**Background**

Hobby buyers and schools want to see how a car engine works, and a picture doesn't show it. We need a self-assembly display model of a twin-cam, inline six-cylinder petrol engine with see-through housings. It runs on batteries, and nothing burns in it. It should look like a complete engine, with a fan and an exhaust.

**Goals**

- Crankshaft, pistons, camshafts and valves move in their true relation and can be watched without taking anything off.
- The crankshaft turns at 30 to 80 rpm, so that the eye can follow a valve.
- A light over each cylinder marks its firing, in the firing order. It comes on within 20 degrees of top centre, and no two are lit together.
- Engine noise plays during a run. The run ends by itself if the model is forgotten or jams.
- One set of household cells gives at least 5 hours of running.
- A finger stops the fan with less than 2 N at a blade tip.

**Constraints**

- 30,000 models a year.
- It fits a shelf space 400 mm long, 150 mm deep and 270 mm high.
- Mass with cells is at most 1.4 kg.
- The buyer builds it with one small cross-head screwdriver, without solder or glue.
- The cells sit behind a door that needs a tool, and its fastener can't get lost.
- It is used indoors and dry. No oil or grease may reach the clear walls.
- The maker is a plastics moulder. Tools may have side slides, but no unscrewing or collapsing cores. Bench labour covers soldering, gluing and light pressing only.

## Design

**What the motor has to turn**

There is no gas load, so the work is friction and valve springs. A spring of 0.45 mm wire, 6.55 mm mean diameter and 8 coils has a rate of 79,000 × 0.45⁴ / (8 × 6.55³ × 8) = 0.18 N/mm. Fitted at 17.1 mm from 22 mm free, and pressed 2.7 mm further, it pushes with 7.6 × 0.18 = 1.4 N. With dry bearings I estimate 0.04 to 0.05 N m at the crankshaft. The second load case is a jam, when the motor stalls.

**Six cylinders in 400 mm**

The bore is about 30 mm on a 36 mm pitch, which leaves 1.8 mm between barrels at the deck. A 38 mm bore on a 44 mm pitch would show more, but adds 6 × 8 = 48 mm and makes the model 404 mm long. The throw is 10 mm, so the stroke is 20 mm, and the throws pair as 1 and 6, 2 and 5, 3 and 4, 120 degrees apart.

Three AA cells lie flat in the 30 mm high stand, beside the main board. Standing up, they would add 36 mm and take the height to 274.5 mm, over the limit. Two cells would sink to about 2 V, which leaves an orange lamp nothing for its resistor.

**Two camshafts over a 30 mm bore**

The cam sprockets have 30 teeth and 30.2 mm flanges, so the camshafts stand 31 mm apart. Upright valves would then sit 15.5 mm off centre, outside the bore. Leaning each bank 10 degrees brings the valve heads in to 15.5 − 47 × sin 10° = 7.3 mm. A fully open valve still clears a piston at top centre by about 1.2 mm, so a belt fitted a few teeth out does no harm.

**Getting the crankshaft behind clear walls**

One clear housing from pan to head would have no joints to spoil the view, but the builder would have to guide six pistons into it on a crankshaft that no bearing holds yet. So the engine is a stack: sump, pan, crankcase, block, head and top cover. The crankshaft drops into three saddles from above, and tongues on the block close the end walls over it. The tongues are 16 and 14 mm wide, so the block fits only one way round.

**Half speed over 110 mm**

The camshafts lie 110 mm above the crankshaft. A gear train would have to bridge about 90 mm between the end wheels, with one wheel wider than the 68 mm timing cover or with several small ones. A toothed belt of 3 mm pitch does it in one piece, from 15 teeth to 30. With 12 teeth on the crankshaft, only about 0.9 mm would remain between tooth root and bore. An idler on the belt's back turns on an eccentric bush, which the builder sets by hand and clamps with a screw.

**A small motor beside the shaft**

An N20 gear motor (3 V, 100 rpm) gives about 30 N mm steadily. Coupled straight to the crankshaft, that is too little. Gears of 17 and 27 teeth raise it to 30 × 27/17 = 48 N mm and bring 100 rpm down to 63. A resistor on the main board takes up the cells' surplus voltage. The motor's mount also carries the outer hub of the crank gear, so one piece sets the 22.1 mm between the gears. The pinion slides on the motor's D shaft, because the small gearbox shouldn't take a press force.

**Lamps that know the stroke**

A switch on the crankshaft can't tell cylinder 1 from cylinder 6, since both are up together. The trigger therefore sits on the inlet camshaft, which turns once in the full cycle: a rotor with one 2 mm magnet passes six Hall switches. Contacts would add friction and wear.

**A fan that gives way**

On the crankshaft itself, the fan would stop only when the motor stalls. A stall gives about 120 N mm at the crankshaft, and the engine itself takes some 45 of that. The other 75 N mm need 75 / 55.5 = 1.4 N at the tip, and the whole engine stops with the fan. Instead a 2 mm round belt runs from a 24 mm pulley to a 44 mm one and slips first. It also slows the fan to 44 rpm when the crankshaft does 80.

**Materials and moulds**

At 30,000 a year nearly every piece is injection moulded, with walls of about 2 mm. The housings are ABS, in a clear grade where the works must show; acrylic is clearer but cracks more easily round tapping screws. Rods, bearing caps, tappets and belt wheels are acetal, which runs dry. The crank gear is PA6, so its hub turns in an acetal eye of a different plastic.

The crankshaft is ABS, parted lengthwise with a step through each crankpin. In zinc it would add about 40 cm³ × 5.6 g = 0.22 kg and use up the mass margin.

The six bores need 0.5 degrees of draft a side. The pistons taper alike, so the play is 0.4 mm at the top of the stroke and 0.75 mm at the bottom. Tapping screws form their own threads in cored holes, so no tool has to unscrew.

The cam rods are 4 mm steel with one ground flat, which sets the angle of every cam. One to six ribs on a cam tell its cylinder.

**Bought parts**

These are the motor, both belts, loudspeaker, switches, piston pins, magnet, cells, the door's brass insert, the fan's washer and the screws. There are 96 tapping screws: 89 of 2.2 × 6.5 mm, four shorter ones for the battery contacts and three long ones for the manifold.

**Order of building**

The works solders all leads, glues in the loudspeaker and the magnet, and presses the cam sprockets on their rods. The buyer then:

1. fits the board, sump, pan and battery floor to the stand;
2. caps the rods on the crankshaft, lays it in the crankcase and lowers the block, guiding each piston from below;
3. screws this short block to the pan, and adds the head with its lamps and valves;
4. lays in the camshafts, pins their sprockets to the head, sets the crank sprocket's notch at its pointer, and fits belt and idler;
5. adds the timing cover and fan, then the motor and rear housings, and last the top cover, manifold and cells.

**Check against the brief**

- **True relation, in view:** met. The belt ratio is exactly 2 to 1. The manifold hides part of one side.
- **Size:** met, at 356 × 130 × 238.5 mm, from the fan's face to the ends of the tail pipes.
- **Mass:** estimated at 1.2 kg; to be weighed.
- **Speed:** missed when the builder sets the belt too tight. I expect about 57 rpm on fresh cells and 30 rpm at 1.1 V a cell, but a tight belt brings the model below 30 rpm from about 1.4 V a cell. So before release a light spring must set the belt's tension in place of the builder's hand. The model doesn't have this spring yet. Still to be worked out are its anchor, its room under the timing cover and its force, as friction on the bush's 6 mm axle works against an eccentricity of only 2.5 mm. A trial must then show that it holds 30 rpm at 1.1 V a cell without the belt jumping teeth.
- **Lamps:** to be tested. I expect each to come on within 15 degrees of top centre. It then stays lit for about 80 degrees, so it is a glow more than a flash, but it ends before the next begins.
- **Engine noise:** to be tested. The controller drives a 28 mm loudspeaker under a grille in the stand.
- **Self-stop:** to be tested. The controller ends a run after a minute, jammed or not. Whether the motor withstands a stall that long must be shown too; if not, the controller has to cut it off sooner.
- **Moulds:** met in layout, with straight pulls and side slides.
- **Running time:** to be tested. 1.5 W at 4.5 V is 0.33 A, and 2 Ah / 0.33 A = 6 hours. But a cell gives 2 Ah only down to about 0.8 V, and the speed needs 1.1 V. The hours to 1.1 V must be worked out from the cell's discharge curve; if they are under 5, the current must come down.
- **Fan:** to be tested; estimated at 1 N.
- **One screwdriver, no solder or glue:** met. The cylinder head's screws sit 59 mm deep, so the blade must be slim and longer than that.
- **Battery door:** met. The screw's 1.5 mm neck turns in a 1.7 mm hole that its 2 mm thread can't slip through.
- **Dry running:** met in layout, as no bearing outside the motor's own gearbox is greased; wear is to be tested, above all where ABS runs on ABS, at the main journals, camshafts, valve stems and pistons. If these wear, one of each pair needs another plastic.

Some weak spots stay open. The motor's peak load, about 36 N mm, is above its steady 30, so this load must fall by a sixth or a stronger gear motor must go in before release. The camshafts' drafted end hubs have up to 0.47 mm of play, where most other bearings have 0.3. Fan, pulleys and round belt run in the open, where a finger can be drawn in. The pulleys and belt need a clear guard, which isn't in the model yet; the fan must stay within a finger's reach.

design.py (build123d, millimetres) builds the pieces and their assembly, and ends with product, the parts list, where each made piece names the folder of its shop programs. Its other words: bodies: what moves as one, the first standing still; joins: how the copies of a body hold; joints: a tree, each at 0 in the pose drawn; holds_by: the pair that keeps a setting, or hand, or load; flexible: thin and springy; loops: pins that close a linkage; couples: gears, screws, belts and cables; followers: pushed along until they touch; springs: their two ends; cables: drawn only; order: each copy with the way it comes from, and how far; show: about six seconds of the product at work; bends: pressed aside as the other moves; in_place: wound, tied or threaded where it sits; yearly: how many are made in a year; spec: the ratings, loads, sizes and flows of such a product. Part 1 of 3:

FILE: design.py
"""See-through model of a twin-cam inline six, driven by a battery motor. The fan is at +x, the exhaust at -y."""
import math

from build123d import *


# Mouldings and screws (tapping screw ST2.2 x 6.5)
WALL, DRAFT, PLAY, SLIP, TIGHT, PEG, PEG_L, LIP = 2, 0.6, 0.3, 0.1, 0.08, 2.6, 3, 1.5
SCREW_D, SCREW_L, PILOT, CLEAR, GRIP, BOSS, WELL = 2.2, 6.5, 1.8, 2.7, 5.6, 5.2, 5.4

# The stack of housings: length, width, height, and the level that each stands on
STAND_L, STAND_W, STAND_H, PLINTH, STEP, EAVES, RIDGE_W = 230, 130, 30, 11.5, 1.5, 17, 60
SUMP_L, SUMP_W, SUMP_H, SUMP_STEP, PANEL_L, PANEL_H, PANEL_RIBS = 223, 56, 24, (5, 13), 24, 21, (1.7, 5.1, 8.5)
PAN_W, PAN_H, PAN_RIM, PAN_PLUGS, NOTCH_Y = 84, 22, 4, [(-23, 11), (23, 11)], 20
CASE_L, CASE_W, CASE_H = 230, 81, 38
BLOCK_W, BLOCK_H = 58, 43
HEAD_L, HEAD_W, HEAD_H = 232, 62, 61
PAN_Z = STAND_H + SUMP_H
CASE_Z = PAN_Z + PAN_H
BLOCK_Z = CASE_Z + CASE_H
HEAD_Z = BLOCK_Z + BLOCK_H
TOP_Z = HEAD_Z + HEAD_H


def mirrored(*points):
    """The points and their images in both axes."""
    return sorted({(i * x, j * y) for x, y in points for i in (-1, 1) for j in (-1, 1)})


def along(xs, y=0):
    return [(x, y) for x in xs]


def shifted(points, dx, dy):
    """The points moved away from both axes."""
    return [(x + dx * math.copysign(1, x), y + dy * math.copysign(1, y)) for x, y in points]


def polar(r, angle, about=(0, 0)):
    return about[0] + r * math.cos(math.radians(angle)), about[1] + r * math.sin(math.radians(angle))


def above(points, level):
    """(y, z) points of the engine, measured from a housing's own foot."""
    return [(y, z - level) for y, z in points]


# Cylinders, numbered from the fan, and the ribs between them; firing order 1-5-3-6-2-4, clockwise seen from the fan
PITCH, BORE, BARREL_FOOT, BORE_DRAFT = 36, 30.2, 1, 0.5  # bore and piston narrow upward alike: 0.4 of play at the top, 0.75 at the bottom
CYLINDERS = [PITCH * (2.5 - k) for k in range(6)]
BETWEEN = [PITCH * k for k in range(-2, 3)]
GUSSETS, END_GUSSETS, HOOPS = [x for x in BETWEEN if x], mirrored((110, 0)), mirrored(*along((3, 102.5, 113.5)))
MULLIONS, SILL = BETWEEN + [-109, 109], 26
PILLAR, PILLAR_IN = (10, 8.4), (-0.2, -0.9)  # the head's corner pillars reach inward, 2 d from the top cover's screws
FIRES = [0, 480, 240, 600, 120, 360]  # crank angle of each power stroke

# Top cover: half sections as (y, z)
TOP_L, TOP_H, TOP_RIM, TOP_PAD_L, TOP_BOLTS = 226, 20.5, 6, 21, mirrored((90, 22), (102, 14), (18, 19))
TOP_CLIPS, TOP_LUGS = mirrored(*along(CYLINDERS, 8.4)), mirrored(*along(CYLINDERS[1:3], 28))
TOP_FIN_L, TOP_FINS = 22, mirrored((92.5, 7.8))
TOP_CROWN = [(28, 3), (27.5, 7), (24, 9.5), (7, 13), (5, 17.5)]
TOP_PAD = [(29.5, 3), (29, 7), (25.5, 11), (8, 14.5)]
TOP_RAIL = [(9.6, 11), (9.4, 15.2), (8.4, 16.4), (7, 16.4), (6, 15.2)]

# Crank train
CRANK_Z, THROW, JOURNAL, NOSE, NOSE_FLAT = 94, 10, 8, 6, 2.2
WEB, WEB_GAP, WEIGHT_R, CHEEK_R, SHOULDER_X, NOSE_X, TAIL_X = 3.5, 6.8, 17, 7.5, 118, 143, -124
ROD_L, ROD_W, ROD_EAR, CAP_D, CAP_SCREWS = 40, 6, 10.7, 11.8, mirrored((0, 8))
MAINS, SEAT_W = (-109, 0, 109), 2 * ROD_EAR + 2.8  # main bearings, and the width over the lips that hold a cap
OIL_HOLE = 2  # cores each crankpin and main journal, and leaves a whole land on either side
TONGUES = {-1: 16, 1: 14}  # close the crankcase's ends over the shaft, unlike so that the block fits one way
PISTON_D, CROWN, SKIRT, PIN_D, PIN_L, PISTON_PEG = 29.5, 8, 12, 3, 20, (10, 5.2)  # dowel pin ISO 2338
RING_GROOVES = (0.5, 2.7, 4.9)

# Valve gear: sizes run down the valve from the cam's axis
CAM_Y, CAM_Z, LEAN = 15.5, 204, 10
BASE_R, NOSE_R, LIFT, LOBE_W, LASH = 6, 2.5, 3, 10, 0.3
PEAK = {-1: 240, 1: 480}  # crank angle from firing to full lift of the exhaust and inlet valves
STEM, VALVE_D, TAPPET_D, TAPPET_H, TAPPET_T, GUIDE_TOP, PLATE_S, GUIDE_S = 3, 10.5, 14, 6, 1.6, 20, 25, 42
SEAT_S, PORT_D, PORT_H = 47, 8.5, 3.6  # the rim of a shut valve on its 45 degree seat, and the port above it
NECK, BARB_DOWN, COLLET_L = 2.2, 7.2, 8.6  # the stem's groove; its barb and the collet's end under the tappet's face
SPRING_D, SPRING_WIRE, SPRING_COILS, SPRING_FREE = 7, 0.45, 8, 22
SPRING_L = PLATE_S - BASE_R - LASH - TAPPET_T
SADDLES, SADDLE_Y, CARRIER_L, CARRIER_W, CAP_RAIL_Y = BETWEEN[::2], 7, 194, 20, 11
FOOT_Y, FOOT_Z = polar(PLATE_S + WALL / 2, 270 - LEAN, (CAM_Y, CAM_Z))
CAM_ROD, CAM_ROD_D, CAM_FLAT = (-113, 127), 4, 1.5  # from and to; a D section
VALVE_WAY = {side: 270 - side * LEAN for side in PEAK}
SHAFT_WAY = {side: VALVE_WAY[side] + PEAK[side] / 2 for side in PEAK}  # where a camshaft's first lobe points as cylinder 1 fires

# Timing drive: round-tooth belt of 3 mm pitch (3M), 6 wide
BELT_PITCH, BELT_W, BELT_X, BELT_BACK, BELT_LAND = 3, 6, 122.3, 0.8, 0.38
CRANK_TEETH, CAM_TEETH, SPROCKET_X, SPROCKET_W = 15, 30, 122, 8
IDLER, IDLER_D, IDLER_BACK, IDLER_FRONT = (-11, 118), 20, 115.3, 130.2
AXLE, AXLE_X, BUSH_D, BUSH_AF, ECCENTRIC, BUSH_SET = 6, 129.5, 13.6, 16, 2.5, 30  # from this setting the idler's eccentric bush takes up 3.6 of belt
AXLE_AT = polar(ECCENTRIC, BUSH_SET, IDLER)
COVER_X, COVER_H, COVER_SEAT, COVER_RIBS, COVER_RIM = 116.5, 19.5, 121, 15, 0.7
GROOVE_R, GROOVE_DEEP, GROOVE_MOUTH = 0.92, 1.28, 2.2  # for HTD 3M teeth
HOLES_R, TIMING_HOLE, TIMING_DEEP = 7.6, 2.4, 3  # a manifold screw pins each cam sprocket to the head while the belt goes on
SPROCKET_HOLES = [polar(HOLES_R, 180 + 120 * k) for k in range(3)]
TIMING_PINS = [polar(HOLES_R, SHAFT_WAY[side] + 180, (side * CAM_Y, CAM_Z)) for side in PEAK]
COVER_OUTLINE = [(16, 56), (27.5, 116), (30, 156), (34, 159), (34, 223.5)]

# Fan drive: round belt of 2 mm
FAN_Z, FAN_D, FAN_HUB, FAN_EYE, FAN_X, FAN_H, BLADES = 161, 111, 41, 11, 152, 18, 8
BLADE_ROWS = [(FAN_HUB / 2 - 3, 6.8, 4.6, 3.2), (FAN_D / 2 + 1, 14.2, 7, 1.8)]  # radius, half the width seen from the front, half the depth, thickness
BLADE_Z, PULLEY_HOLES = 8.5, [polar(13, 72 * k) for k in range(5)]
CORD, CORD_X, CRANK_PULLEY, FAN_PULLEY, RIM = 2, 143, 24, 44, 2.6
HUB_D, HUB_X, HUB_BOSS = 10, 131, 4  # the crank pulley's hub runs in the timing cover as an outer bearing
STUB, STUB_TAPER, STUB_TIP, STUB_X, SLEEVE, SLEEVE_FLATS, SLEEVE_X = 10, 2, 6, 165.6, 12.6, 11.2, 163.5

# Motor drive: N20 gear motor and two spur gears
MODULE, PINION_TEETH, GEAR_TEETH, GEAR_W, GEAR_X, MOUNT_X, REAR_SEAT = 1, 17, 27, 5, -119, -126.5, -121
MOTOR_Z = CRANK_Z - MODULE * (PINION_TEETH + GEAR_TEETH) / 2 - 0.1
MOTOR_SCREWS, MOTOR_TAGS, MOTOR_L, MOTOR_SHAFT, MOTOR_FLAT = mirrored((4.5, 0)), mirrored((4, 0)), 27, 3, 2.5
PINION_HUB, MOTOR_SEAT = (-5.9, 3.4), -0.2  # the screws enter the gearbox by 1.2 of the 1.5 that it allows
GEAR_HUB, GEAR_HUB_X = 10.4, -129  # the crank gear's hub runs in the motor mount as an outboard bearing
BELL_X, BELL_D, BELL_END_D, BELL_H = -115.3, 82, 74, 53

# Lamps and their timing
BOX_X, BOX_W, BOX_H, BOX_LOW, BOX_STEP = -116.3, 61, 20, 172, 192
SENSOR_R, SENSOR_X, ROTOR_X, MAGNET_D, MAGNET_H = 8, -129.4, -125.2, 2, 2
RETARD = 34  # a Hall switch closes so many crank degrees before the magnet stands over it, and is set back by as many
SENSOR_BOARD, SENSOR_SCREWS = (-36, -15, 11, 11), [(-31, 6), (-14, -10)]  # from the inlet cam's axis
LAMP_BOARD, LAMP_UP, LAMP_T, LAMP_SCREWS, BAR_T = (-111, -4, 95, 4), 7, 1, mirrored((72, 0)), 1

# Exhaust manifold and its backing strip: dummies that carry no gas
PIPE, PIPE_WALL, PIPE_Y, RAIL_Z, RAIL_END, UPPER_Z, LOWER_Z, TAIL_ANGLE = 13, 1.6, -49, 171.5, -119, 142, 127.8, 30
TAILS = [(UPPER_Z, -146, (22, 34), 42), (LOWER_Z, -141.5, (14, 20), 41)]  # level, x of the knee, bend radii, length beyond the knee
BRANCHES = CYLINDERS[:1] + [x - 4 for x in CYLINDERS[1:]]
MANIFOLD_SCREWS = along((-80, -14, 78))
MANIFOLD_PEGS, TAIL_SCREWS = [(42, UPPER_Z - RAIL_Z), (-50, LOWER_Z - RAIL_Z)], [(-132, z - RAIL_Z) for z in (UPPER_Z, LOWER_Z)]
STRIP_ENDS, STRIP_H, STRIP_Y, STRIP_SEAT = (-116, 103), 23, (-31, -42), 36
STRIP_DEPTH, PAD_DOWN, SCREW_UP = STRIP_Y[0] - STRIP_Y[1], PIPE_Y - STRIP_Y[1], 4.4

# Inside the stand
FLOOR_Z, CELL_Z, CELL_D, CELL_L, CELLS_Y = 2.2, 11.6, 14.3, 50.3, (-16, 0, 16)  # AA cells, IEC LR6
BAY_L, BAY_W, BAY_ROOF, DOOR_L, DOOR_W, DOOR_SCREW, TABS = 60, 47.4, 19.1, 74, 52, (37, 0), (-14, 14)
STRIP_T, BEND_R, LEAF_W, LEAF_L, LEAF_TIP, LEAF_BENDS, CONTACT_Z, CONTACT_X, CONTACT_FOOT = 0.3, 1.2, 7, 12, 4, (98, 35), 25.6, 20, 12
LEAF_PRESS, LEAF_FREE, CONTACT_SCREW_L = 0.7, 3, 4.5  # with these degrees more, free leaves stand 47.5 apart for cells of 49.2 to 50.5
DOOR_SCREW_L, DOOR_THREAD, DOOR_NECK, INSERT_D, INSERT_L = 8, 2, 1.5, 3, 3  # captive M2 screw and its brass insert
MAIN_BOARD, MAIN_Z, BOARD_T, BOARD_R, MAIN_SCREWS = (-102, 32, -34, 56), 10.9, 1.6, 2, [(-94, 43), (-38, 43)]
BUTTON, BUTTON_D, SWITCH, SWITCH_RUN, KNOB, SPEAKER, SPEAKER_D, SPEAKER_Z = (-82, 43), 12, (-60, 43), 4, (7, 6), (-12, 43.5), 28, 14
BUTTON_FOOT, KNOB_FOOT, KNOB_WINGS = -2.6, -0.6, 18
GRILLE = [polar(r, 360 * k / count, SPEAKER) for r, count in ((0, 1), (4.8, 6), (9.6, 12)) for k in range(count)]
SWITCH_PINS, BUTTON_PINS = along((-4.7, 0, 4.7)), mirrored((3.25, 2.25))
RIBBON_SLOT, PAD_PITCH, SOCKET_WINDOW = (-1, 178), 2.3, (-94.5, 51)
MAIN_PADS = {lead: along((x, x + PAD_PITCH), 35) for lead, x in (("battery", -61), ("speaker", -43))}
MAIN_PADS |= {lead: [(SOCKET_WINDOW[0] + x, SOCKET_WINDOW[1] + y) for y in (-1, 1)] for lead, x in (("motor", -3.7), ("lamps", 2.5))}  # two JST PH sockets, wired alike
SUPPLY_PADS, RIBBON_PADS, LAMP_PADS = (along([x + n * PAD_PITCH for n in range(count)], y) for x, y, count in ((-22, 7.5, 2), (-33.5, -7, 7), (-108.5, 0, 7)))

# Screw patterns: (x, y) on level faces, (y, z) on end faces; but for the block's and the top cover's
FLOOR_SCREWS, SUMP_SCREWS, CASE_SCREWS = mirrored((106, 55)), [(x, y) for x in (-97, 100) for y in (-17, 17)], mirrored((108.5, 38))
BLOCK_SCREWS, HEAD_SCREWS, TOP_SCREWS = mirrored((24, 33), (72, 33)), mirrored((104, 17)), mirrored((110.5, 26.5))
FOOT_SCREWS, SADDLE_SCREWS = mirrored((PITCH, FOOT_Y)), mirrored(*along(SADDLES, SADDLE_Y))
COVER_HIGH, COVER_LOW, STRIP_SCREWS = along((-9, 9), 182), [(0, 64)], along((-92, 92), RAIL_Z)
MOUNT_SCREWS, BELL_SCREWS, BOX_SCREWS = along((-16.5, 16.5), 81), along((-27, 27), CRANK_Z), along((-18, 18), 180)
HEAD_PEGS, CARRIER_PEGS, COVER_PEGS = along((-108, 108), 6), (-79, 79), along((-13, 13), 84)  # set the bearings of a shaft in line

ADD, CUT, KEEP, FREE, HERE = Mode.ADD, Mode.SUBTRACT, Mode.INTERSECT, Mode.PRIVATE, [(0, 0)]
END, SIDE = Plane.YZ, Plane.XZ


# Features that all mouldings use

def pad(outline, z0, z1, at=HERE, mode=ADD, on=Plane.XY, taper=DRAFT):
    """The outline extruded from z0 to z1 at each place, narrowing toward z1."""
    with BuildPart() as feature:
        extrude(outline, z1 - z0, dir=(0, 0, 1))
        if taper:
            draft(feature.faces() - feature.faces().filter_by(Plane.XY), Plane.XY, taper if z1 > z0 else -taper)
    solids = [on.location * Pos(x, y, z0) * feature.solid() for x, y in at]
    return Part(solids) if mode == FREE else add(solids, mode=mode)


def block(length, width, z0, z1, at=HERE, mode=ADD, r=0, **how):
    with BuildSketch() as outline:
        RectangleRounded(length, width, r) if r else Rectangle(length, width)
    return pad(outline.sketch, z0, z1, at, mode, **how)


def boss(d, z0, z1, at=HERE, mode=ADD, flats=0, flat=0, **how):
    """flats: the width over two of them; flat: from the axis to a single one at +y."""
    with BuildSketch() as outline:
        Circle(d / 2)
        if flats:
            Rectangle(d, flats, mode=KEEP)
        if flat:
            with Locations((0, flat + d / 2)):
                Rectangle(d, d, mode=CUT)
    return pad(outline.sketch, z0, z1, at, mode, **how)


def hole(d, z0, z1, at=HERE, **how):
    return boss(d, z0, z1, at, CUT, taper=0, **how)


def pilot(mouth, end, at=HERE, **how):
    """A cored hole in which a tapping screw forms its thread."""
    boss(PILOT, mouth, end, at, CUT, taper=0.8, **how)


def spigot(d, root, tip, at=HERE, flats=0):
    """A straight peg or seat, with a lead-in."""
    lead = tip + math.copysign(0.6, root - tip)
    boss(d, root, lead, at, flats=flats, taper=0)
    boss(d, lead, tip, at, flats=flats, taper=25)


def rod_seat(z0, z1, play=SLIP / 2, taper=0, **how):
    """A D hole for the cam rod."""
    boss(CAM_ROD_D + play, z0, z1, mode=CUT, flat=CAM_FLAT + play / 2, taper=taper, **how)


def peg_socket(way, at):
    """A round peg crushes the six flats and doesn't split the boss."""
    with BuildSketch() as outline:
        RegularPolygon((PEG - TIGHT / 2) / 2, 6, major_radius=False)
    pad(outline.sketch, 0, way * (PEG_L + 0.6), at, CUT, taper=0)


def well(top, seat, at, clear=CLEAR, **how):
    """A sunk seat for a screw: it opens at top, and its floor bears on a boss at seat."""
    floor = seat + math.copysign(WALL, top - seat)
    mouth = WELL + 2 * abs(top - seat) * math.tan(math.radians(DRAFT))
    boss(mouth + 3, top, seat, at, **how)
    boss(mouth, top, floor, at, CUT, **how)
    hole(clear, seat, floor, at, **how)


def post(root, tip, at, depth=GRIP, **how):
    """A screw boss with its pilot hole."""
    boss(BOSS + 2 * abs(tip - root) * math.tan(math.radians(DRAFT)), root, tip, at, **how)
    pilot(tip, tip + math.copysign(depth, root - tip), at, **how)


def flared(*rows, at=HERE):
    """Solids through rectangles given as (z, length, width)."""
    with BuildPart() as body:
        for z, length, width in rows:
            with BuildSketch(Plane.XY.offset(z)):
                Rectangle(length, width)
        loft(ruled=True)
    return [Pos(x, y) * body.part for x, y in at]


def both_sides(half):
    return [*half, *[(-y, z) for y, z in half[::-1]]]


def bar(half, length, z0, z1, taper=DRAFT):
    """A symmetric (y, z) section run along x, its ends narrowing from z0 toward z1."""
    with BuildPart() as body:
        with BuildSketch(END):
            Polygon(*both_sides(half), align=None)
        extrude(amount=length / 2 + 1, both=True)
        block(length, 2 * STAND_W, z0, z1, mode=KEEP, taper=taper)
    return body.part


def turned(*profile, mode=ADD):
    """A (radius, z) profile revolved about z."""
    with BuildSketch(SIDE) as section:
        Polygon(*profile, align=None)
    return revolve(SIDE * section.sketch_local, Axis.Z, mode=mode)


def cord_groove(d, z):
    with Locations((0, 0, z)):
        Torus(d / 2, CORD / 2 + 0.05, mode=CUT)
    turned((d / 2, z - CORD / 2 - 0.05), (d / 2 + 3, z - CORD / 2 - 0.35), (d / 2 + 3, z + CORD / 2 + 0.35), (d / 2, z + CORD / 2 + 0.05), mode=CUT)


# Stand

def stand_body(inset=0):
    edge, low = STAND_W / 2 - STEP - inset, EAVES - 0.7 * inset
    with BuildPart() as body:
        add(bar([(edge + 0.2, 0), (edge, low), (RIDGE_W / 2 - 0.2 * inset, STAND_H - inset)], STAND_L - 2 * (STEP + inset), 0, STAND_H + 1))
        if not inset:
            chamfer([e for e in body.edges() if abs(e.center().X) > 100 and e.center().Z > EAVES + 1], 1)
        block(STAND_L - 2 * inset, STAND_W - 2 * inset, 0, PLINTH - inset, r=1.5)
    return body.part


def make_stand():
    with BuildPart() as room:
        add(stand_body(WALL))
        boss(BOSS + 0.4, STAND_H, FLOOR_Z + WALL, FLOOR_SCREWS, CUT)
        boss(BOSS + 0.4, STAND_H, MAIN_Z + BOARD_T, MAIN_SCREWS, CUT)
        boss(SPEAKER_D + 3, STAND_H, SPEAKER_Z - 1.5, [SPEAKER], CUT)
    with BuildPart() as stand:
        add(stand_body())
        add(room.part, mode=CUT)
        pilot(FLOOR_Z + WALL, EAVES - 1, FLOOR_SCREWS)
        pilot(MAIN_Z + BOARD_T, EAVES + 4, MAIN_SCREWS)
        hole(CLEAR, 0, STAND_H, SUMP_SCREWS)
        # Loudspeaker seat, grille and openings for the controls and the two plugs on the far slope
        hole(SPEAKER_D + 0.2, 0, SPEAKER_Z, [SPEAKER])
        add(stand_body(WALL) & boss(SPEAKER_D - 2.5, SPEAKER_Z, STAND_H, [SPEAKER], FREE), mode=CUT)
        hole(2.4, SPEAKER_Z, STAND_H, GRILLE)
        boss(BUTTON_D + 1.2, SPEAKER_Z, STAND_H, [BUTTON], CUT)
        block(KNOB[0] + SWITCH_RUN + 1.2, KNOB[1] + 1.2, SPEAKER_Z, STAND_H, [SWITCH], CUT, r=1)
        block(12.2, 7.4, SPEAKER_Z, STAND_H, [SOCKET_WINDOW], CUT, r=0.6)
    return stand.part


# Battery contacts: (x, y) of the screw, and whether it links two cells
CONTACTS = [((-CONTACT_X, CELLS_Y[0]), False), ((CONTACT_X, CELLS_Y[2]), False), ((CONTACT_X, CELLS_Y[0] / 2), True), ((-CONTACT_X, CELLS_Y[2] / 2), True)]
LEAF_WINDOWS = mirrored(*[(CELL_L / 2 + 1.4, y) for y in CELLS_Y])
PLUS_SIGNS = [(-13 if y else 13, y) for y in CELLS_Y]
DOOR_X = (DOOR_L - BAY_L) / 2 - 3


def make_floor():
    """Closes the stand from below and holds three cells"""
    roof, seat, feet = BAY_ROOF - FLOOR_Z, CONTACT_Z - FLOOR_Z, [at for at, _ in CONTACTS]
    with BuildPart() as floor:
        block(STAND_L - 2 * WALL - 1, STAND_W - 2 * WALL - 1, 0, WALL, r=2)
        block(DOOR_L + 7.5, DOOR_W + 4, WALL, WALL + 1.6, [(DOOR_X + 1.5, 0)], r=2)  # ledge for the door
        block(BAY_L + 3.6, BAY_W + 3.6, WALL, roof + 1.6, r=2)
        boss(2 * INSERT_D + 0.4, WALL, DOOR_SCREW_L, [DOOR_SCREW])
        hole(INSERT_D, DOOR_SCREW_L, DOOR_SCREW_L - INSERT_L, [DOOR_SCREW])
        hole(DOOR_THREAD + PLAY, 0, DOOR_SCREW_L, [DOOR_SCREW])
        block(DOOR_L + 3.6, DOOR_W + 0.6, 0, WALL, [(DOOR_X + 1.5, 0)], CUT, r=1)
        block(BAY_L + 0.4, BAY_W + 0.4, 0, roof, mode=CUT)
        block(CELL_L - 10, 1.2, roof, roof - 7, [(0, y / 2) for y in CELLS_Y[::2]])  # ribs between the cells
        block(8, 7, WALL, WALL + 1.6, [(DOOR_X - DOOR_L / 2 - 1, y) for y in TABS], CUT)
        block(5, LEAF_W + 0.6, roof, roof + 1.6, LEAF_WINDOWS, CUT)
        block(5, 1.2, roof, roof + 0.4, mirrored(*PLUS_SIGNS), CUT)  # a plus or a minus over each end of a cell
        block(1.2, 5, roof, roof + 0.4, PLUS_SIGNS, CUT)
        post(roof + 1.6, seat, feet, depth=CONTACT_SCREW_L + 0.7)  # blind: the live screws can't reach the cells
        hole(CLEAR, 0, WALL, FLOOR_SCREWS)
    return floor.part

def make_door():
    """Two tabs hook over the floor; the screw's neck turns in a hole smaller than its thread, so it stays in the door"""
    tabs = [(DOOR_X - DOOR_L / 2, y) for y in TABS]
    with BuildPart() as door:
        block(DOOR_L, DOOR_W, WALL, 0, [(DOOR_X, 0)], r=1)
        block(5, 6, WALL, WALL + 1.5, tabs)
        hole(DOOR_NECK + 0.2, 0, WALL, [DOOR_SCREW])
    return door.part

def leaf_section():
    """A contact's section: the foot lies on z = 0, the leaf hangs below it and its knuckle faces -x."""
    first, second, r = *LEAF_BENDS, BEND_R + STRIP_T / 2
    with BuildSketch() as section:
        with BuildLine():
            foot = Line((-CONTACT_FOOT, STRIP_T / 2), (0, STRIP_T / 2))
            root = JernArc(foot @ 1, foot % 1, r, -first)
            leaf = PolarLine(root @ 1, LEAF_L, -first)
            knuckle = JernArc(leaf @ 1, leaf % 1, r, second)
            PolarLine(knuckle @ 1, LEAF_TIP, second - first)
        trace(line_width=STRIP_T)
    return section.sketch


KNUCKLE_X = (BEND_R + STRIP_T / 2) * (2 * math.sin(math.radians(LEAF_BENDS[0])) - 1) + LEAF_L * math.cos(math.radians(LEAF_BENDS[0])) - STRIP_T / 2
BEND_X = CELL_L / 2 - KNUCKLE_X - LEAF_PRESS  # the leaves press into the cells
CONTACT_HOLE, TAG_HOLE, TAG_D, FOOT_GAP, FOOT_MARGIN = (CONTACT_X - BEND_X, 0), (2.5 - CONTACT_FOOT, 4.5), 1.2, 2, 3


def make_contact(leaves=(0,)):
    """A sprung leaf for each cell on a screwed foot; a single one has a hole for its wire"""
    with BuildPart() as contact:
        for y in leaves:
            extrude(SIDE.offset(-y) * leaf_section(), LEAF_W / 2, dir=(0, 1, 0), both=True)
        block(CONTACT_FOOT - FOOT_GAP, 2 * (leaves[-1] + FOOT_MARGIN) + LEAF_W, 0, STRIP_T, [(-(CONTACT_FOOT + FOOT_GAP) / 2, 0)], taper=0)
        hole(CLEAR, 0, STRIP_T, [CONTACT_HOLE])
        if len(leaves) == 1:
            hole(TAG_D, 0, STRIP_T, [TAG_HOLE])
    return contact.part


LINK_LEAVES = (CELLS_Y[0] / 2, CELLS_Y[2] / 2)


def make_link():
    return make_contact(LINK_LEAVES)


def make_button():
    """Pressed on the tactile switch's 3.5 stem; its flange stays under the stand's skin"""
    with BuildPart() as button:
        boss(BUTTON_D, BUTTON_FOOT, 6.5)
        fillet(button.edges().sort_by(Axis.Z)[-1], 1)
        boss(BUTTON_D + 3, BUTTON_FOOT, BUTTON_FOOT + 1)
        boss(BUTTON_D - 3, BUTTON_FOOT, 5, mode=CUT)
        boss(6.4, 5, -2)
        hole(3.5 - 0.75 * TIGHT, -2, 1)
        hole(2.4, 1, 5)
    return button.part


def make_knob():
    """Pressed on the slide switch's 4 x 3 lever; its wings stay under the stand's skin"""
    with BuildPart() as knob:
        block(*KNOB, KNOB_FOOT, 7, r=1)
        block(KNOB_WINGS, 3, KNOB_FOOT, KNOB_FOOT + 1)
        block(4 - TIGHT, 3 - TIGHT, KNOB_FOOT, 3, mode=CUT, taper=0)
        block(3, 2, 3, 5.4, mode=CUT)
        block(1, KNOB[1] - 2, 7, 7.5, along((-2, 0, 2)))
    return knob.part


def bare_board(corners, thickness, screws):
    x0, y0, x1, y1 = corners
    block(x1 - x0, y1 - y0, 0, thickness, [((x0 + x1) / 2, (y0 + y1) / 2)], r=BOARD_R, taper=0)
    hole(CLEAR, 0, thickness, screws)


def make_main_board():
    with BuildPart() as board:
        bare_board(MAIN_BOARD, BOARD_T, MAIN_SCREWS)
        hole(1.6, 0, BOARD_T, [(SWITCH[0] + x, SWITCH[1]) for x, _ in SWITCH_PINS])
        hole(1, 0, BOARD_T, [(BUTTON[0] + x, BUTTON[1] + y) for x, y in BUTTON_PINS])
    return board.part


def make_sensor_board():
    with BuildPart() as board:
        bare_board(SENSOR_BOARD, LAMP_T, SENSOR_SCREWS)
    return board.part


def make_lamp_board():
    with BuildPart() as board:
        bare_board(LAMP_BOARD, LAMP_T, LAMP_SCREWS)
    return board.part


# Sump, pan, crankcase, block and head

def sump_body(inset=0):
    """Tucked in at the foot, with a step under the rear end."""
    step_l, step_h = SUMP_STEP
    with BuildPart() as body:
        add(flared(*[(z, SUMP_L - 2 * (inset + back), SUMP_W - 2 * (inset + back)) for z, back in ((0, 1.8), (5, 0.2), (SUMP_H, 0))]))
        block(2 * (step_l + inset + 1), 2 * SUMP_W, 0, step_h + inset, [(-SUMP_L / 2, 0)], CUT, taper=4)
    return body.part


def sump_room():
    with BuildPart() as room:
        add(sump_body(WALL))
        block(PANEL_L + 3.6, 4, 0, SUMP_H, mirrored(*along(CYLINDERS, SUMP_W / 2 - 2.6)), CUT)
        boss(BOSS + 0.6, 0, SUMP_H, SUMP_SCREWS, CUT)
        block(2, 8, 0, SUMP_H - 1, shifted(SUMP_SCREWS, 0, 4), CUT)
    return room.part


def make_sump():
    with BuildPart() as panel:  # a recess with six ribs left standing in it
        block(PANEL_L, 10, 0, PANEL_H)
        fillet(panel.edges().filter_by(Axis.Y).group_by(Axis.Z)[-1], 2.5)
        block(1.6, 3.6, PANEL_H, 0, mirrored(*along(PANEL_RIBS, 5)), CUT)
    with BuildPart() as sump:
        add(sump_body())
        add(sump_room(), mode=CUT)
        pilot(0, SUMP_H / 2 - 1, SUMP_SCREWS)
        pilot(SUMP_H, SUMP_H / 2 + 1, SUMP_SCREWS)
        with Locations(mirrored(*along(CYLINDERS, SUMP_W / 2 + 2.4))):
            add(panel.part, mode=CUT)
    return sump.part


def pan_room():
    with BuildPart() as room:
        add(flared((WALL, SUMP_L - 4, SUMP_W - 4), (PAN_H, CASE_L - 4.4, PAN_W - 13)))
        add(flared((10, 1.2, 62), (PAN_H, 8, PAN_W - 4), at=along(GUSSETS)))
        add(flared((4, 5, 57), (PAN_H, 17, PAN_W - 4)))
        block(8, 7, PAN_H, PAN_H - LIP, [(1 - CASE_L / 2, NOTCH_Y)], taper=3)  # notch for the crankcase's key
    return room.part


def make_pan():
    under = PAN_H - PAN_RIM
    with BuildPart() as pan:
        add(flared((0, SUMP_L, SUMP_W - 1), (under, CASE_L - 1.4, PAN_W - 12)))
        block(CASE_L, PAN_W, PAN_H, under)
        add(flared((1, 1.6, SUMP_W + 1), (under, 11, PAN_W - 1), at=along(GUSSETS)))
        add(flared((0, 7, SUMP_W + 2), (under, 20, PAN_W - 1)))
        add(flared((0, 5, SUMP_W + 2), (under, 9, PAN_W - 1), at=END_GUSSETS))
        boss(11, CASE_L / 2 - 3.5, CASE_L / 2, PAN_PLUGS, on=END)
        boss(8, CASE_L / 2, CASE_L / 2 - 1.4, PAN_PLUGS, CUT, on=END)
        boss(BOSS, CASE_L / 2 - 3.5, COVER_SEAT, above(COVER_LOW, PAN_Z), on=END)
        add(pan_room(), mode=CUT)
        pilot(COVER_SEAT, COVER_SEAT - GRIP - 1, above(COVER_LOW, PAN_Z), on=END)
        pilot(PAN_H, PAN_H - GRIP, CASE_SCREWS)
        hole(CLEAR, 0, WALL, SUMP_SCREWS)
    return pan.part


def case_body(grow, length):
    """The crankcase's barrel section, grown outward."""
    foot, neck = CASE_W / 2 + grow, BLOCK_W / 2 + grow
    with BuildPart() as body:
        with BuildSketch(END):
            with BuildLine():
                side = Line((foot, 0), (foot - 0.3, 16))
                barrel = TangentArc(side @ 1, (neck, CASE_H - 2 + 0.6 * grow), tangent=side % 1)
                Polyline(barrel @ 1, (neck - 0.05, CASE_H), (0, CASE_H), (0, 0), (foot, 0))
            make_face()
            mirror(about=Plane.YZ)
        extrude(amount=length / 2 + 1, both=True)
        block(length, 2 * CASE_W, 0, CASE_H, mode=KEEP)
    return body.part


CRANK_UP = CRANK_Z - CASE_Z


def case_room():
    with BuildPart() as room:
        add(case_body(-WALL, CASE_L - 2 * WALL - 0.6))
        block(2.2, CASE_W, CASE_H, 0, mode=CUT)  # middle bulkhead
        block(ROD_W, SEAT_W, CRANK_UP, CRANK_UP - GRIP - 1, mode=CUT)  # saddles of the main bearings
        block(ROD_W + 2, SEAT_W, CRANK_UP, CRANK_UP - GRIP - 1, mirrored((MAINS[-1] + 1, 0)), CUT)
        block(12, 12, CASE_H, 0, shifted(CASE_SCREWS, 0, 0.6), CUT)
    return room.part


def case_window():
    """The way down to the main bearings."""
    with BuildPart() as window:
        add(flared((CRANK_UP, CASE_L - 4.8, SEAT_W + 1), (CASE_H, CASE_L - 4.2, SEAT_W + 3.4)))
        block(12, BLOCK_W - 3, CASE_H, CRANK_UP, taper=3)
    return window.part


def make_crankcase():
    with BuildPart() as case:
        add(case_body(0, CASE_L))
        add(case_body(1.3, CASE_L) & block(3, 2 * CASE_W, 0, CASE_H, HOOPS, FREE))
        block(CASE_L, PAN_W - 0.4, 0, 1.6)
        boss(6.6, 22, CASE_H, BLOCK_SCREWS)
        boss(BOSS, -CASE_L / 2 + 1, REAR_SEAT, above(MOUNT_SCREWS + BELL_SCREWS, CASE_Z), on=END)
        boss(BOSS + 0.6, CASE_L / 2 - 1, COVER_SEAT, above(COVER_PEGS, CASE_Z), on=END)
        hole(PEG + SLIP, COVER_SEAT, COVER_SEAT - PEG_L - 1, above(COVER_PEGS, CASE_Z), on=END)
        block(1.6, 4.5, CASE_L / 2 - 1, BELT_X + BELT_W - 1, [(0, CRANK_UP - CRANK_R - 5)], on=END)  # points at the crank sprocket's notch as piston 1 is at the top
        add([case_room(), case_window()], mode=CUT)
        lip = (SEAT_W - SLIP) / 2 - ROD_EAR
        block(ROD_W - 1, lip, CRANK_UP, CRANK_UP + LIP, mirrored(*along(MAINS, (SEAT_W - lip) / 2)), taper=5)
        block(7.4, 12, CASE_H, WALL, shifted(CASE_SCREWS, 0, 2.7), CUT, r=2)
        hole(CLEAR, 0, WALL, CASE_SCREWS)
        block(1.6, 5, 0, -1.2, [(1.2 - CASE_L / 2, NOTCH_Y)])  # keys into the pan's notch
        for way, wide in TONGUES.items():
            block(6, wide + PLAY, CASE_H, CRANK_UP, [(way * (CASE_L / 2 - 1), 0)], CUT)
        hole(JOURNAL + PLAY, -CASE_L, CASE_L, [(0, CRANK_UP)], on=END)
        pilot(CRANK_UP, CRANK_UP - GRIP, [(x, y) for x in MAINS for _, y in CAP_SCREWS])
        pilot(CASE_H, 20, BLOCK_SCREWS)
        pilot(REAR_SEAT, REAR_SEAT + GRIP + 1, above(MOUNT_SCREWS + BELL_SCREWS, CASE_Z), on=END)
    return case.part


def block_room():
    return block(CASE_L - 2 * WALL - 0.6, BLOCK_W - 2 * WALL, 0, BLOCK_H - WALL, mode=FREE, r=1)


def bores():
    with BuildPart() as room:
        boss(BORE, BARREL_FOOT, BLOCK_H, along(CYLINDERS), taper=BORE_DRAFT)
        boss(BORE + 2, BARREL_FOOT, BARREL_FOOT + 4, along(CYLINDERS), taper=18)  # leads the piston in
    return room.part


def make_block():
    deck, idler = BLOCK_H - WALL, above([AXLE_AT], BLOCK_Z)
    with BuildPart() as cylinders:
        block(CASE_L, BLOCK_W, 0, BLOCK_H, r=2)
        block(3, BLOCK_W + 2, 0, BLOCK_H, along(BETWEEN + [-3 * PITCH, 3 * PITCH]))
        block(6.6, 9, 0, WALL, shifted(BLOCK_SCREWS, 0, -1.2), r=2)
        add(block_room(), mode=CUT)
        boss(BORE + 2 * WALL, deck, BARREL_FOOT, along(CYLINDERS))
        add(bores(), mode=CUT)
        spigot(PEG, BLOCK_H, BLOCK_H + PEG_L, HEAD_PEGS)
        boss(BOSS, deck, deck - 5, HEAD_SCREWS)
        pilot(BLOCK_H, BLOCK_H - GRIP, HEAD_SCREWS)
        hole(CLEAR, 0, WALL, BLOCK_SCREWS)
        for way, wide in TONGUES.items():
            block(2.3, wide, 0, CRANK_Z - BLOCK_Z + 0.05, [(way * (CASE_L - 2.3) / 2, 0)])
        hole(JOURNAL + 1, -CASE_L, CASE_L, [(0, CRANK_Z - BLOCK_Z)], on=END)
        boss(AXLE, CASE_L / 2 - 1, AXLE_X, idler, on=END)
        pilot(AXLE_X, CASE_L / 2 + 1, idler, on=END)
    return cylinders.part


CAM_UP = CAM_Z - HEAD_Z
CAM_SLOTS = [(way * (HEAD_L / 2 - 1), side * CAM_Y) for way, side in ((1, -1), (1, 1), (-1, 1))]  # for the two sprockets and the rotor
PORTS = mirrored(*along(CYLINDERS, polar(SEAT_S - (VALVE_D - PORT_D) / 2, VALVE_WAY[1], (CAM_Y, CAM_Z))[0]))


def bank(side, level=0):
    """The frame of the inlet (1) or exhaust (-1) valves: origin on the cam's axis, z up the valves."""
    return Rot(0, 0, 90 - 90 * side) * Pos(0, CAM_Y, CAM_Z - level) * Rot(-LEAN, 0, 0)


def head_room():
    return block(HEAD_L - 2 * WALL, HEAD_W - 2 * WALL, HEAD_H, WALL, mode=FREE, r=1)


def make_head():
    foot, rim, rear = FOOT_Z - HEAD_Z - WALL / 2, VALVE_D / 2, 1 - HEAD_L / 2
    pegs = mirrored(*along(CARRIER_PEGS, FOOT_Y))
    with BuildPart() as seat:  # a valve shuts on it from the cylinder's side
        turned((0, 1.6 - SEAT_S), (rim - 1.6, 1.6 - SEAT_S), (rim + 0.3, -0.3 - SEAT_S), (rim + 1.3, -4 - SEAT_S), (0, -4 - SEAT_S))
    with BuildPart() as ribs:  # under the valve carriers
        block(1.6, 11, 1, foot + 3, mirrored(*along(SADDLES, FOOT_Y + 1)))
        boss(4.6, 1, foot + 3, pegs)
        add([bank(side, HEAD_Z) * block(CARRIER_L, 18, -PLATE_S - WALL, 0, mode=FREE, taper=0) for side in PEAK], mode=CUT)
    with BuildPart() as head:
        block(HEAD_L, HEAD_W, HEAD_H, 0, r=2)
        block(5, HEAD_W + 2.4, HEAD_H, SILL, along(MULLIONS))
        block(HEAD_L, HEAD_W + 2.4, HEAD_H, HEAD_H - 2, r=2)
        block(5 * PITCH, 2, HEAD_W / 2 - 1, HEAD_W / 2 + 0.7, [(-PITCH / 2, SILL + 1.5)], on=SIDE)  # sill of the five windows
        add(head_room(), mode=CUT)
        block(*PILLAR, 1, HEAD_H, shifted(TOP_SCREWS, *PILLAR_IN))
        for way in (-1, 1):
            block(4, HEAD_H - 11, way * (HEAD_L / 2 + 1), way * (HEAD_L / 2 - 8.5), [(y, HEAD_H / 2 - 2) for _, y in TOP_SCREWS[:2]], CUT, on=END)
        pilot(HEAD_H, HEAD_H - GRIP, TOP_SCREWS)
        add(ribs.part)
        boss(3.6, foot - 0.5, foot + 2.5, pegs, taper=LEAN + 2)
        block(6.6, 2.2, 1, CAM_UP - 2.6, [(-3 * PITCH - 3.3, -CAM_Y)])  # stops the last exhaust cam
        post(1, foot, FOOT_SCREWS)
        boss(2.8, 0, foot - GRIP - 1.4, FOOT_SCREWS, CUT)
        post(1, LAMP_UP, LAMP_SCREWS)
        block(13, 28, 1, PORT_H, along(CYLINDERS), r=6)
        hole(PORT_D, 0, PORT_H, PORTS)
        add([Pos(x, 0) * bank(side, HEAD_Z) * seat.part for x in CYLINDERS for side in PEAK], mode=CUT)
        hole(PEG + SLIP, 0, WALL, HEAD_PEGS[1:])
        hole(CLEAR, 0, WALL, HEAD_SCREWS[2:])
        for d, at in ((PEG + SLIP, HEAD_PEGS[:1]), (CLEAR, HEAD_SCREWS[:2])):  # the rear holes are slots, for the scatter of two long mouldings
            block(d + 1.4, d, 0, WALL, at, CUT, r=1.2, taper=0)
        block(6, JOURNAL + PLAY + 0.3, HEAD_H, CAM_UP, CAM_SLOTS, CUT)
        for x, y in CAM_SLOTS:
            hole(JOURNAL + PLAY, x - 2, x + 2, [(y, CAM_UP)], on=END)
        hole(TIMING_HOLE, HEAD_L / 2 - TIMING_DEEP, HEAD_L, above(TIMING_PINS, HEAD_Z), on=END)
        post(HEAD_L / 2 - 1, COVER_SEAT, above(COVER_HIGH, HEAD_Z), on=END)
        post(rear, REAR_SEAT, above(BOX_SCREWS, HEAD_Z), on=END)
        post(HEAD_W / 2 - 1, STRIP_SEAT, above(STRIP_SCREWS, HEAD_Z), on=SIDE)
        # The lamps' ribbon drops into a slot, and two fences keep the wires off the rotor
        block(6, 2.8, HEAD_H, RIBBON_SLOT[1] - HEAD_Z, [(rear, RIBBON_SLOT[0])], CUT)
        block(1.6, 22, rear, ROTOR_X - 0.8, [(CAM_Y - 12.3, CAM_UP - 2.1)], on=END)
        block(22, 1.6, rear, ROTOR_X - 0.8, [(CAM_Y - 1.6, CAM_UP - 12.3)], on=END)
    return head.part


def top_body(inset=0):
    """Rim, crown, a raised pad between each two cylinders, and the spine."""
    with BuildPart() as body:
        add(bar([(HEAD_W / 2 + 1.5 - inset, 0), (HEAD_W / 2 + 1.3 - inset, TOP_RIM - inset)], HEAD_L + 0.6 - 2 * inset, 0, TOP_H))
        add(bar([(y - inset, z - inset) for y, z in TOP_CROWN], TOP_L - 2 * inset, 0, TOP_H, taper=30))
        with Locations(along(BETWEEN)):
            add(bar([(y - inset, z - inset) for y, z in TOP_PAD], TOP_PAD_L - 2 * inset, 0, TOP_H, taper=3))
    return body.part

def make_top_cover():
    with BuildPart() as arch:  # stands on the rim at each end
        with BuildSketch(END):
            with BuildLine():
                top = ThreePointArc((-HEAD_W / 2, TOP_RIM - 0.5), (0, TOP_RIM + 5), (HEAD_W / 2, TOP_RIM - 0.5))
                Line(top @ 0, top @ 1)
            make_face()
        extrude(amount=2, both=True)
        block(3.4, 2 * HEAD_W, TOP_RIM - 1, TOP_H, mode=KEEP, taper=3)
    with BuildPart() as fin:  # sweeps down from the end of a fuel rail to the arch
        with BuildSketch(SIDE):
            with BuildLine():
                top = TangentArc((0, TOP_H - 2), (TOP_FIN_L, TOP_RIM + 4), tangent=(1, 0))
                Polyline(top @ 1, (TOP_FIN_L, TOP_RIM - 1), (0, TOP_RIM - 1), top @ 0)
            make_face()
        extrude(amount=2, both=True)
        block(2 * TOP_FIN_L, 2.2, TOP_RIM - 1, TOP_H, mode=KEEP, taper=1)
    with BuildPart() as cover:
        add(top_body())
        add([Pos(x, y) * Rot(0, 0, 180 * (x < 0)) * fin.part for x, y in TOP_FINS])
        with Locations(mirrored((HEAD_L / 2 - 1.6, 0))):
            add(arch.part)
        with Locations(along([x + way * (TOP_PAD_L / 2 - 1) for x in BETWEEN for way in (-1, 1)])):  # a rib on both edges of each pad
            add(bar([(y + 0.5, z + 1) for y, z in TOP_PAD], 2, 0, TOP_H))
        add(bar(TOP_RAIL, 5 * PITCH + 14, 0, TOP_H))  # fuel rails beside the spine, and their clips
        block(3, 3.6, 12, TOP_H - 2.4, TOP_CLIPS)
        boss(5, 15, TOP_H, along(CYLINDERS))  # plug caps
        block(7, 4, TOP_RIM - 1, TOP_RIM + 2.5, TOP_LUGS, r=1)
        boss(7.6, TOP_RIM - 1, TOP_H - 6, TOP_BOLTS)
        add([top_body(WALL), bar([(7.6, 9), (7.4, 13.4)], 5 * PITCH + 10, 0, TOP_H)], mode=CUT)
        hole(2.4, TOP_H - 2, TOP_H, along(CYLINDERS))
        boss(4.6, TOP_H - 6, TOP_H - 8.5, TOP_BOLTS, CUT)
        well(TOP_RIM + 3.5, 0, TOP_SCREWS)
    return cover.part

# Crank train

def crank_web(turn, pin_side):
    """One cheek and counterweight beside a crankpin, drafted both ways from the parting."""
    with BuildPart() as web:
        with BuildSketch(END.offset(pin_side * WEB_GAP / 2)):
            with BuildLine(Pos() * Rot(0, 0, turn)):
                ThreePointArc((-WEIGHT_R, 0), (0, -WEIGHT_R), (WEIGHT_R, 0))
                Line((WEIGHT_R, 0), polar(CHEEK_R, 35, (0, THROW)))
                ThreePointArc(polar(CHEEK_R, 35, (0, THROW)), (0, THROW + CHEEK_R), polar(CHEEK_R, 145, (0, THROW)))
                Line(polar(CHEEK_R, 145, (0, THROW)), (-WEIGHT_R, 0))
            make_face()
        extrude(amount=pin_side * WEB)
        slope, far = math.tan(math.radians(DRAFT)), 30
        pin_z, inner, outer = THROW * math.cos(math.radians(turn)), pin_side * WEB_GAP / 2, pin_side * (WEB_GAP / 2 + WEB)
        lean = pin_side * slope * far
        with BuildSketch(SIDE):
            Polygon((inner + lean, pin_z - far), (inner, pin_z), (inner + lean, pin_z + far), (outer - lean, far), (outer, 0), (outer - lean, -far), align=None)
        extrude(amount=far, both=True, mode=KEEP)
    return web.part


def crankpin(k):
    return polar(THROW, 90 + FIRES[k])


def make_crankshaft():
    cheek, stops = WEB_GAP / 2 + WEB / 2, [-SHOULDER_X] + CYLINDERS[::-1] + [SHOULDER_X]
    with BuildPart() as crank:
        for k, x in enumerate(CYLINDERS):
            with Locations((x, 0)):
                add([crank_web(FIRES[k], side) for side in (-1, 1)])
            boss(JOURNAL, x - cheek, x + cheek, [crankpin(k)], on=END, taper=0)
            y, z = crankpin(k)
            for way in (-1, 1):
                boss(OIL_HOLE, z, z + way * JOURNAL, [(x, y)], CUT, taper=-1)
        for a, b in zip(stops, stops[1:]):
            boss(JOURNAL, a + cheek * (a > -SHOULDER_X), b - cheek * (b < SHOULDER_X), on=END, taper=0)
        for way in (-1, 1):
            boss(JOURNAL + 4, way * (ROD_W + PLAY) / 2, way * (ROD_W / 2 + 2), on=END, taper=0)  # thrust collars
            boss(OIL_HOLE, 0, way * JOURNAL, along(MAINS), CUT, taper=-1)
            for length, at in ((21, along(GUSSETS)), (7, mirrored((MAINS[-1] - 8, 0))), (5, mirrored((8, 0))), (4, mirrored((CASE_L / 2, 0)))):  # cored between the bearings
                block(length, 2.4, 0, way * JOURNAL, at, CUT, r=1, taper=-1)
        for shoulder, end in ((SHOULDER_X, NOSE_X), (-SHOULDER_X, TAIL_X)):
            boss(NOSE, shoulder, end, flat=NOSE_FLAT, on=END, taper=0)
            pilot(end, end - math.copysign(GRIP + 0.5, end), on=END)
    return crank.part


def make_rod():
    """Lies flat: the crankpin runs along z, and the small end is at +y. Two lips centre the cap."""
    with BuildPart() as rod:
        with BuildSketch() as shank:
            Polygon((-5, 5), (5, 5), (3, 14), (2.4, ROD_L - 2), (-2.4, ROD_L - 2), (-3, 14), align=None)
        with BuildSketch() as big_end:
            Polygon(*both_sides([(ROD_EAR + SLIP / 2, 0), (ROD_EAR + 0.2, -LIP), (SEAT_W / 2, -LIP), (SEAT_W / 2, 2), (ROD_EAR, GRIP + 1), (4, GRIP + 2)]), align=None)
        for way in (-1, 1):
            pad(shank.sketch, 0, way * 1.6, taper=0)
            pad(big_end.sketch, 0, way * ROD_W / 2, taper=0)
            boss(PIN_D + 4.4, 0, way * ROD_W / 2, [(0, ROD_L)], taper=0)
            block(2.2, ROD_L - 20, way * 1.6, way * 0.8, [(0, ROD_L / 2 + 4)], CUT, r=1)
        hole(JOURNAL + PLAY, -ROD_W, ROD_W)
        hole(PIN_D + PLAY, -ROD_W, ROD_W, [(0, ROD_L)])
        pilot(0, -GRIP, [(y, 0) for _, y in CAP_SCREWS], on=SIDE)
    return rod.part


def make_cap():
    """Closes a big end or a main bearing; the journal runs along x."""
    with BuildPart() as cap:
        boss(CAP_D, -ROD_W / 2, ROD_W / 2, on=END, taper=0)
        block(ROD_W, 2 * JOURNAL, 0, JOURNAL, mode=KEEP)
        block(ROD_W, 2 * ROD_EAR, 0, WALL, r=1.5)
        hole(JOURNAL + PLAY, -ROD_W, ROD_W, on=END)
        hole(CLEAR, 0, WALL, CAP_SCREWS)
    return cap.part


def make_piston_half():
    """Split square to the pin, which runs along z; the crown is at +y. Two alike peg together."""
    r, (peg_x, peg_y) = PISTON_D / 2, PISTON_PEG
    grooves = [point for y in RING_GROOVES for point in ((r, y), (r - 0.6, y + 0.3), (r - 0.6, y + 0.7), (r, y + 1))]
    flank = [(r, -SKIRT), *grooves, (r, CROWN - 1), (r - 1, CROWN)]
    with BuildPart() as room:
        boss(PISTON_D - 3.8, -2 * CROWN, 2 * SKIRT, on=SIDE, taper=0)
        block(2 * PISTON_D, 4 * CROWN, 0, r, [(0, -CROWN - 1.8)], KEEP)
        boss(PIN_D + 3.4, r, ROD_W / 2 + PLAY, mode=CUT)
        boss(5.4, r, 0, [(-peg_x, peg_y), (peg_x, peg_y)], CUT)
    with BuildPart() as half:
        with BuildSketch():
            Polygon((0, -SKIRT), *[(x - (y + SKIRT) * math.tan(math.radians(BORE_DRAFT)), y) for x, y in flank], (0, CROWN), align=None)
        revolve(axis=Axis.Y)
        block(2 * PISTON_D, CROWN + SKIRT - 0.02, 0, r + 1, [(0, (CROWN - SKIRT) / 2)], KEEP)
        add(room.part, mode=CUT)
        hole(PIN_D + 0.1, 0, PIN_L / 2 + 0.2)
        peg_socket(1, [(-peg_x, peg_y)])
        spigot(PEG, 0, -PEG_L, [(peg_x, peg_y)])
    return half.part


# Valve gear

def make_carrier():
    """Six valve guides and three cam saddles; it leans with the valves"""
    under, feet = -PLATE_S - WALL, along((-PITCH, PITCH))
    upright = Pos(0, 0, under + WALL / 2) * Rot(LEAN, 0, 0)
    with BuildPart() as level:  # the two feet lie level in the engine
        with Locations(upright):
            Box(CARRIER_L, CARRIER_W, WALL)
        boss(7.4, under - 2, 0, feet, KEEP, taper=0)
    with BuildPart() as carrier:
        block(CARRIER_L, CARRIER_W + 0.4, under, -PLATE_S, r=2)
        boss(SPRING_D - 1.2, -PLATE_S, -GUIDE_TOP, along(CYLINDERS), taper=1.2)
        boss(6.6, under, -GUIDE_S, along(CYLINDERS), taper=1)
        boss(STEM + 0.25, -GUIDE_TOP, -GUIDE_S, along(CYLINDERS), CUT, taper=-0.7)
        block(3, 2 * SADDLE_Y, -PLATE_S, 0, along(SADDLES))
        post(-PLATE_S, 0, SADDLE_SCREWS)
        boss(3.2, under, -GRIP - 1.4, SADDLE_SCREWS, CUT)
        hole(JOURNAL + PLAY, -CARRIER_L, CARRIER_L, on=END)
        hole(7, under, -PLATE_S, feet)
        add(level.part)
        hole(CLEAR + 0.3, under - 2, 0, feet)
        block(4.6, 3.6 + SLIP, -1.5, 1.5, along(CARRIER_PEGS), CUT, on=Plane(upright), taper=LEAN + 2)  # for the head's pegs
    return carrier.part


def make_cam_caps():
    """Three bearing caps on two rails"""
    with BuildPart() as caps:
        for x in SADDLES:
            boss(JOURNAL + 3.2, x - 1.5, x + 1.5, on=END, taper=0)
        block(CARRIER_L, CARRIER_W, 0, JOURNAL, mode=KEEP)
        block(3, 2 * CAP_RAIL_Y + 1, 0, WALL, along(SADDLES))
        boss(BOSS, 0, WALL, SADDLE_SCREWS)
        block(4 * PITCH + 3, 2, 0, 3, mirrored((0, CAP_RAIL_Y)))
        block(3, 1.6, 0, -LIP, mirrored((SADDLES[0], SADDLE_Y + (BOSS + SLIP + 1.6) / 2)), taper=5)  # lips that straddle the carrier's posts
        hole(JOURNAL + PLAY, -CARRIER_L, CARRIER_L, on=END)
        boss(4.4, WALL, JOURNAL, SADDLE_SCREWS, CUT, taper=0)
        hole(CLEAR, 0, WALL, SADDLE_SCREWS)
    return caps.part


def make_cam(k):
    """For cylinder k + 1, which its ribs count; they face the fan. It slides on the rod, whose flat sets the lobe, here along +x."""
    reach = BASE_R + LIFT - NOSE_R
    flank = math.degrees(math.acos((BASE_R - NOSE_R) / reach))
    with BuildPart() as cam:
        with BuildSketch(mode=FREE) as lobe:
            with BuildLine():
                heel = CenterArc((0, 0), BASE_R, flank, 360 - 2 * flank)
                nose = CenterArc((reach, 0), NOSE_R, -flank, 2 * flank)
                Line(heel @ 1, nose @ 0)
                Line(nose @ 1, heel @ 0)
            make_face()
        for way in (-1, 1):
            pad(lobe.sketch, 0, way * LOBE_W / 2, taper=1.2)  # crowned
            boss(2.2, way * LOBE_W / 2, 0, [(reach - 0.4, 0)], CUT, taper=1.2)
            boss(9.4, way * LOBE_W / 2, way * (PITCH / 2 - 2.2))
            boss(JOURNAL, way * LOBE_W / 2, way * (PITCH / 2 - 0.05), taper=0)
            boss(5.2, way * PITCH / 2, way * 7, mode=CUT)
            boss(4.9, way * 7, way * 5.8, mode=CUT, taper=40)
            rod_seat(0, way * 7, taper=-0.55, on=Plane.XY.rotated((0, 0, -FIRES[k] / 2)))
        boss(1.2, LOBE_W / 2, LOBE_W, [polar(4.6, 180 + 30 * (n - k / 2)) for n in range(k + 1)])
    return cam.part


def make_cam_rod():
    with BuildPart() as rod:
        boss(CAM_ROD_D, *CAM_ROD, flat=CAM_FLAT, taper=0)
    return rod.part


def make_valve():
    """Shut: the cam's axis is at z = 0, and the back of the head lies on its seat"""
    face, r, neck = -BASE_R - LASH, STEM / 2, NECK / 2
    with BuildPart() as valve:
        turned((0, face - 0.6), (neck, face - 0.6), (r, face - 1.4), (r, face - BARB_DOWN), (neck, face - BARB_DOWN), (neck, face - COLLET_L - 0.2), (r, face - COLLET_L - 0.2),
               (r, 2.4 - SEAT_S), (VALVE_D / 2 - 1.2, 1.2 - SEAT_S), (VALVE_D / 2, -SEAT_S), (VALVE_D / 2, -0.9 - SEAT_S), (0, -1.1 - SEAT_S))
    return valve.part


def make_tappet():
    """A bucket that holds the spring; its slit collet snaps into the stem's groove"""
    with BuildPart() as tappet:
        boss(TAPPET_D, -TAPPET_H, 0)
        boss(TAPPET_D - 2.6, -TAPPET_H, -TAPPET_T, mode=CUT)
        boss(SPRING_D - 1.6, -TAPPET_T, -COLLET_L, taper=1)
        boss(STEM + 0.3, 0, -BARB_DOWN, mode=CUT, taper=0.9)
        hole(NECK + 0.1, -BARB_DOWN, -COLLET_L)
        boss(STEM + 0.2, -COLLET_L, 0.8 - COLLET_L, mode=CUT, taper=30)
        block(SPRING_D, 1.7, -COLLET_L, -TAPPET_T, mode=CUT, taper=1)
    return tappet.part


def make_spring(length=SPRING_L):
    with BuildPart() as spring:
        boss(SPRING_D, 0, length, taper=0)
        hole(SPRING_D - 2 * SPRING_WIRE, 0, length)
    return spring.part
